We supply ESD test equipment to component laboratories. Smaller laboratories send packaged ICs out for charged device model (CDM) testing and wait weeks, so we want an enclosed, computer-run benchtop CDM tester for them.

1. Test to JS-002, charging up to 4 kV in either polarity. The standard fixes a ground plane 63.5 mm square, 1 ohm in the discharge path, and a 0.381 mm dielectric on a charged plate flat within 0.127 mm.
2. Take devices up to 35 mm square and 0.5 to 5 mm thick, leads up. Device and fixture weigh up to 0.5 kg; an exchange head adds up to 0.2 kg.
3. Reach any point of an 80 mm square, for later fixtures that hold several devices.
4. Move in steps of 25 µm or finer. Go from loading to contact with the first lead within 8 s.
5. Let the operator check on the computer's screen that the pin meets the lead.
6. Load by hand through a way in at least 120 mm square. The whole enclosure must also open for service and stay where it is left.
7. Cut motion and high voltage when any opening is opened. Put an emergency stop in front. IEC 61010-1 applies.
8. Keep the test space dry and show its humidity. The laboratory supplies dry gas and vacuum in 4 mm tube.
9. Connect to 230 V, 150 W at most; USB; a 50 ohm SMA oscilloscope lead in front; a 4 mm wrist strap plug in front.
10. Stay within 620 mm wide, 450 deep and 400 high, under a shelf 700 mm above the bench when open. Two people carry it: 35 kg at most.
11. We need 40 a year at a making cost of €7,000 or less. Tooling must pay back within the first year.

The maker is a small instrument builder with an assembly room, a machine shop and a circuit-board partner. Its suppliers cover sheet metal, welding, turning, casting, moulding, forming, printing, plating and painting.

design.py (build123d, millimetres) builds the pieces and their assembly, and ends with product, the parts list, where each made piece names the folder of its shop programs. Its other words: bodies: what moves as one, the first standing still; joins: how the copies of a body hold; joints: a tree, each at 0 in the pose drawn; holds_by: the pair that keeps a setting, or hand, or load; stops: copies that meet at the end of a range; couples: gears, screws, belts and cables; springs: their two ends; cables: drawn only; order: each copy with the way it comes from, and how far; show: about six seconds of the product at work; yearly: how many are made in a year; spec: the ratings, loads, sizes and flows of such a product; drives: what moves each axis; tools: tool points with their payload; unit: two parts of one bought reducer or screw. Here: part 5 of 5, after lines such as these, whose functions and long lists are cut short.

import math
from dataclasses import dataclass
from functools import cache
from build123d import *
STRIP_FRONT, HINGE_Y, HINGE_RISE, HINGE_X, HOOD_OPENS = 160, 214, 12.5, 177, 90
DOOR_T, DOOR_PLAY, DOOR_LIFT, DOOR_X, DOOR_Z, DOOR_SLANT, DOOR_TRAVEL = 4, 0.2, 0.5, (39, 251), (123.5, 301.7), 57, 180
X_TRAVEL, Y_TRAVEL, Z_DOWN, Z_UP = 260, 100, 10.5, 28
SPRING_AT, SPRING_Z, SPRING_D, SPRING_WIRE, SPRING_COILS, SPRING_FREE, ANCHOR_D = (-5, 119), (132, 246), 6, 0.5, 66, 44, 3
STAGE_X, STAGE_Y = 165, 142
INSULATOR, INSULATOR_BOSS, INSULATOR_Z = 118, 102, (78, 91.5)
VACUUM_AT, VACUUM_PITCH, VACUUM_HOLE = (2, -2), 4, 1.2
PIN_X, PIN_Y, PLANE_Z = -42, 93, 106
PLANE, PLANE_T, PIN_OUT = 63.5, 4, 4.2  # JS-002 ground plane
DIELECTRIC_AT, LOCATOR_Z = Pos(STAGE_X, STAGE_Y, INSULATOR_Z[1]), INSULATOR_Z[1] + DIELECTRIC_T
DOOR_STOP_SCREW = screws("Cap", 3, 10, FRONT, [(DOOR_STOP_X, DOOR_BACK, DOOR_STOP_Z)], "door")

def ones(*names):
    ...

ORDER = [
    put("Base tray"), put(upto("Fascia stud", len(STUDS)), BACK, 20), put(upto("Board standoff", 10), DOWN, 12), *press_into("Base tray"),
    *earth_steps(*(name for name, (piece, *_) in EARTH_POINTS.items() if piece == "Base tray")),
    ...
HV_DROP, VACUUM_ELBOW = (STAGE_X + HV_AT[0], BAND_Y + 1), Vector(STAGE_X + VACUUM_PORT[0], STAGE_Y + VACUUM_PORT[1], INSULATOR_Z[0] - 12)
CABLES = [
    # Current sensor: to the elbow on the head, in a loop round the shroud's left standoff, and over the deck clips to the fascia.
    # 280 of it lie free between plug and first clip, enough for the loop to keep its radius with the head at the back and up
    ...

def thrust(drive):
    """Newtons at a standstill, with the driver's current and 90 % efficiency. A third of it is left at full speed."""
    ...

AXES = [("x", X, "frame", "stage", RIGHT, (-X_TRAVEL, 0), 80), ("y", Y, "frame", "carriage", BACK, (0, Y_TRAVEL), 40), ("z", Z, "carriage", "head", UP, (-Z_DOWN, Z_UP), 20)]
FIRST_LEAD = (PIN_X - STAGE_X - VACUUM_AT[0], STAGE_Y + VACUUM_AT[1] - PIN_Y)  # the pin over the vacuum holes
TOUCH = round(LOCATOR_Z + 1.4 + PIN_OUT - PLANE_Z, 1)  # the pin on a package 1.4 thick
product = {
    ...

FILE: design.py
    "couples": [{"follows": f"{name} screw", "drive": name, "ratio": -360 / drive.lead, "between": ones(f"{name.upper()} ball screw", f"{name.upper()} ball nut"), "unit": True}
                for name, drive, *_ in AXES],
    "drives": [{"joint": name, "by": ones(f"{name.upper()} motor", f"{name.upper()} motor shaft"), "rated": thrust(drive) // 3, "peak": thrust(drive), "speed": speed}
               for name, drive, *_, speed in AXES],
    "stops": [
        *({"joint": name, "at": span[k], "between": [f"{name.upper()} guide block-{k + 1}", f"Buffer-{2 * i + k + 1}"]} for i, (name, *_, span, _) in enumerate(AXES)
          for k in (0, 1)),
        {"joint": "hood", "at": 0, "between": ["Hood shell-1", "Base tray-1"]}, {"joint": "hood", "at": HOOD_OPENS, "between": ["Hinge leaf-1", "Hinge base-1"]},
        {"joint": "door", "at": 0, "between": ["Door-1", "Lower door rail-1"]}, {"joint": "door", "at": DOOR_TRAVEL, "between": [*DOOR_STOP_SCREW.names, "Hood shell-1"]},
    ],
    "springs": [{"copy": "Balance spring-1", "from": ["head", [*SPRING_AT, SPRING_Z[0] + ANCHOR_D / 2]], "to": ["carriage", [*SPRING_AT, SPRING_Z[1] - ANCHOR_D / 2]]}],
    "tools": [{"on": "Pogo pin-1", "at": [PIN_X, PIN_Y, PLANE_Z - PIN_OUT], "payload_kg": 0.2}, {"on": "Field plate-1", "at": [STAGE_X, STAGE_Y, LOCATOR_Z], "payload_kg": 0.5}],
    "cables": CABLES,
    "order": ORDER,
    "show": [
        {"move": {"door": DOOR_TRAVEL, "z": Z_UP}, "seconds": 0.8}, {"move": {"door": 0}, "seconds": 0.6},
        {"move": {"x": FIRST_LEAD[0], "y": FIRST_LEAD[1]}, "seconds": 1.3}, {"move": {"z": TOUCH}, "seconds": 0.6}, {"move": {"z": 6}, "seconds": 0.3},
        {"move": {"x": FIRST_LEAD[0] + 20, "y": FIRST_LEAD[1] + 28}, "seconds": 0.5}, {"move": {"z": TOUCH}, "seconds": 0.3}, {"move": {"z": Z_UP}, "seconds": 0.5},
        {"move": {"x": 0, "y": 0, "z": 0}, "seconds": 1.2}, {"move": {"hood": 70}, "seconds": 0.9}, {"move": {"hood": 0}, "seconds": 0.7},
    ],
    "spec": {"size": [560, 402, 354], "grams": 30000,
             "volts": 230, "watts": 150,
             # The vacuum goes on from the elbow by its tube and valve to the rear union; plug and field plate sit in sealant
             "flows": [{"of": "air", "bar": 0.6, "in": [STAGE_X + VACUUM_AT[0], STAGE_Y + VACUUM_AT[1], INSULATOR_Z[1]], "out": VACUUM_ELBOW + (15, 0), "bore": 1}]},
}
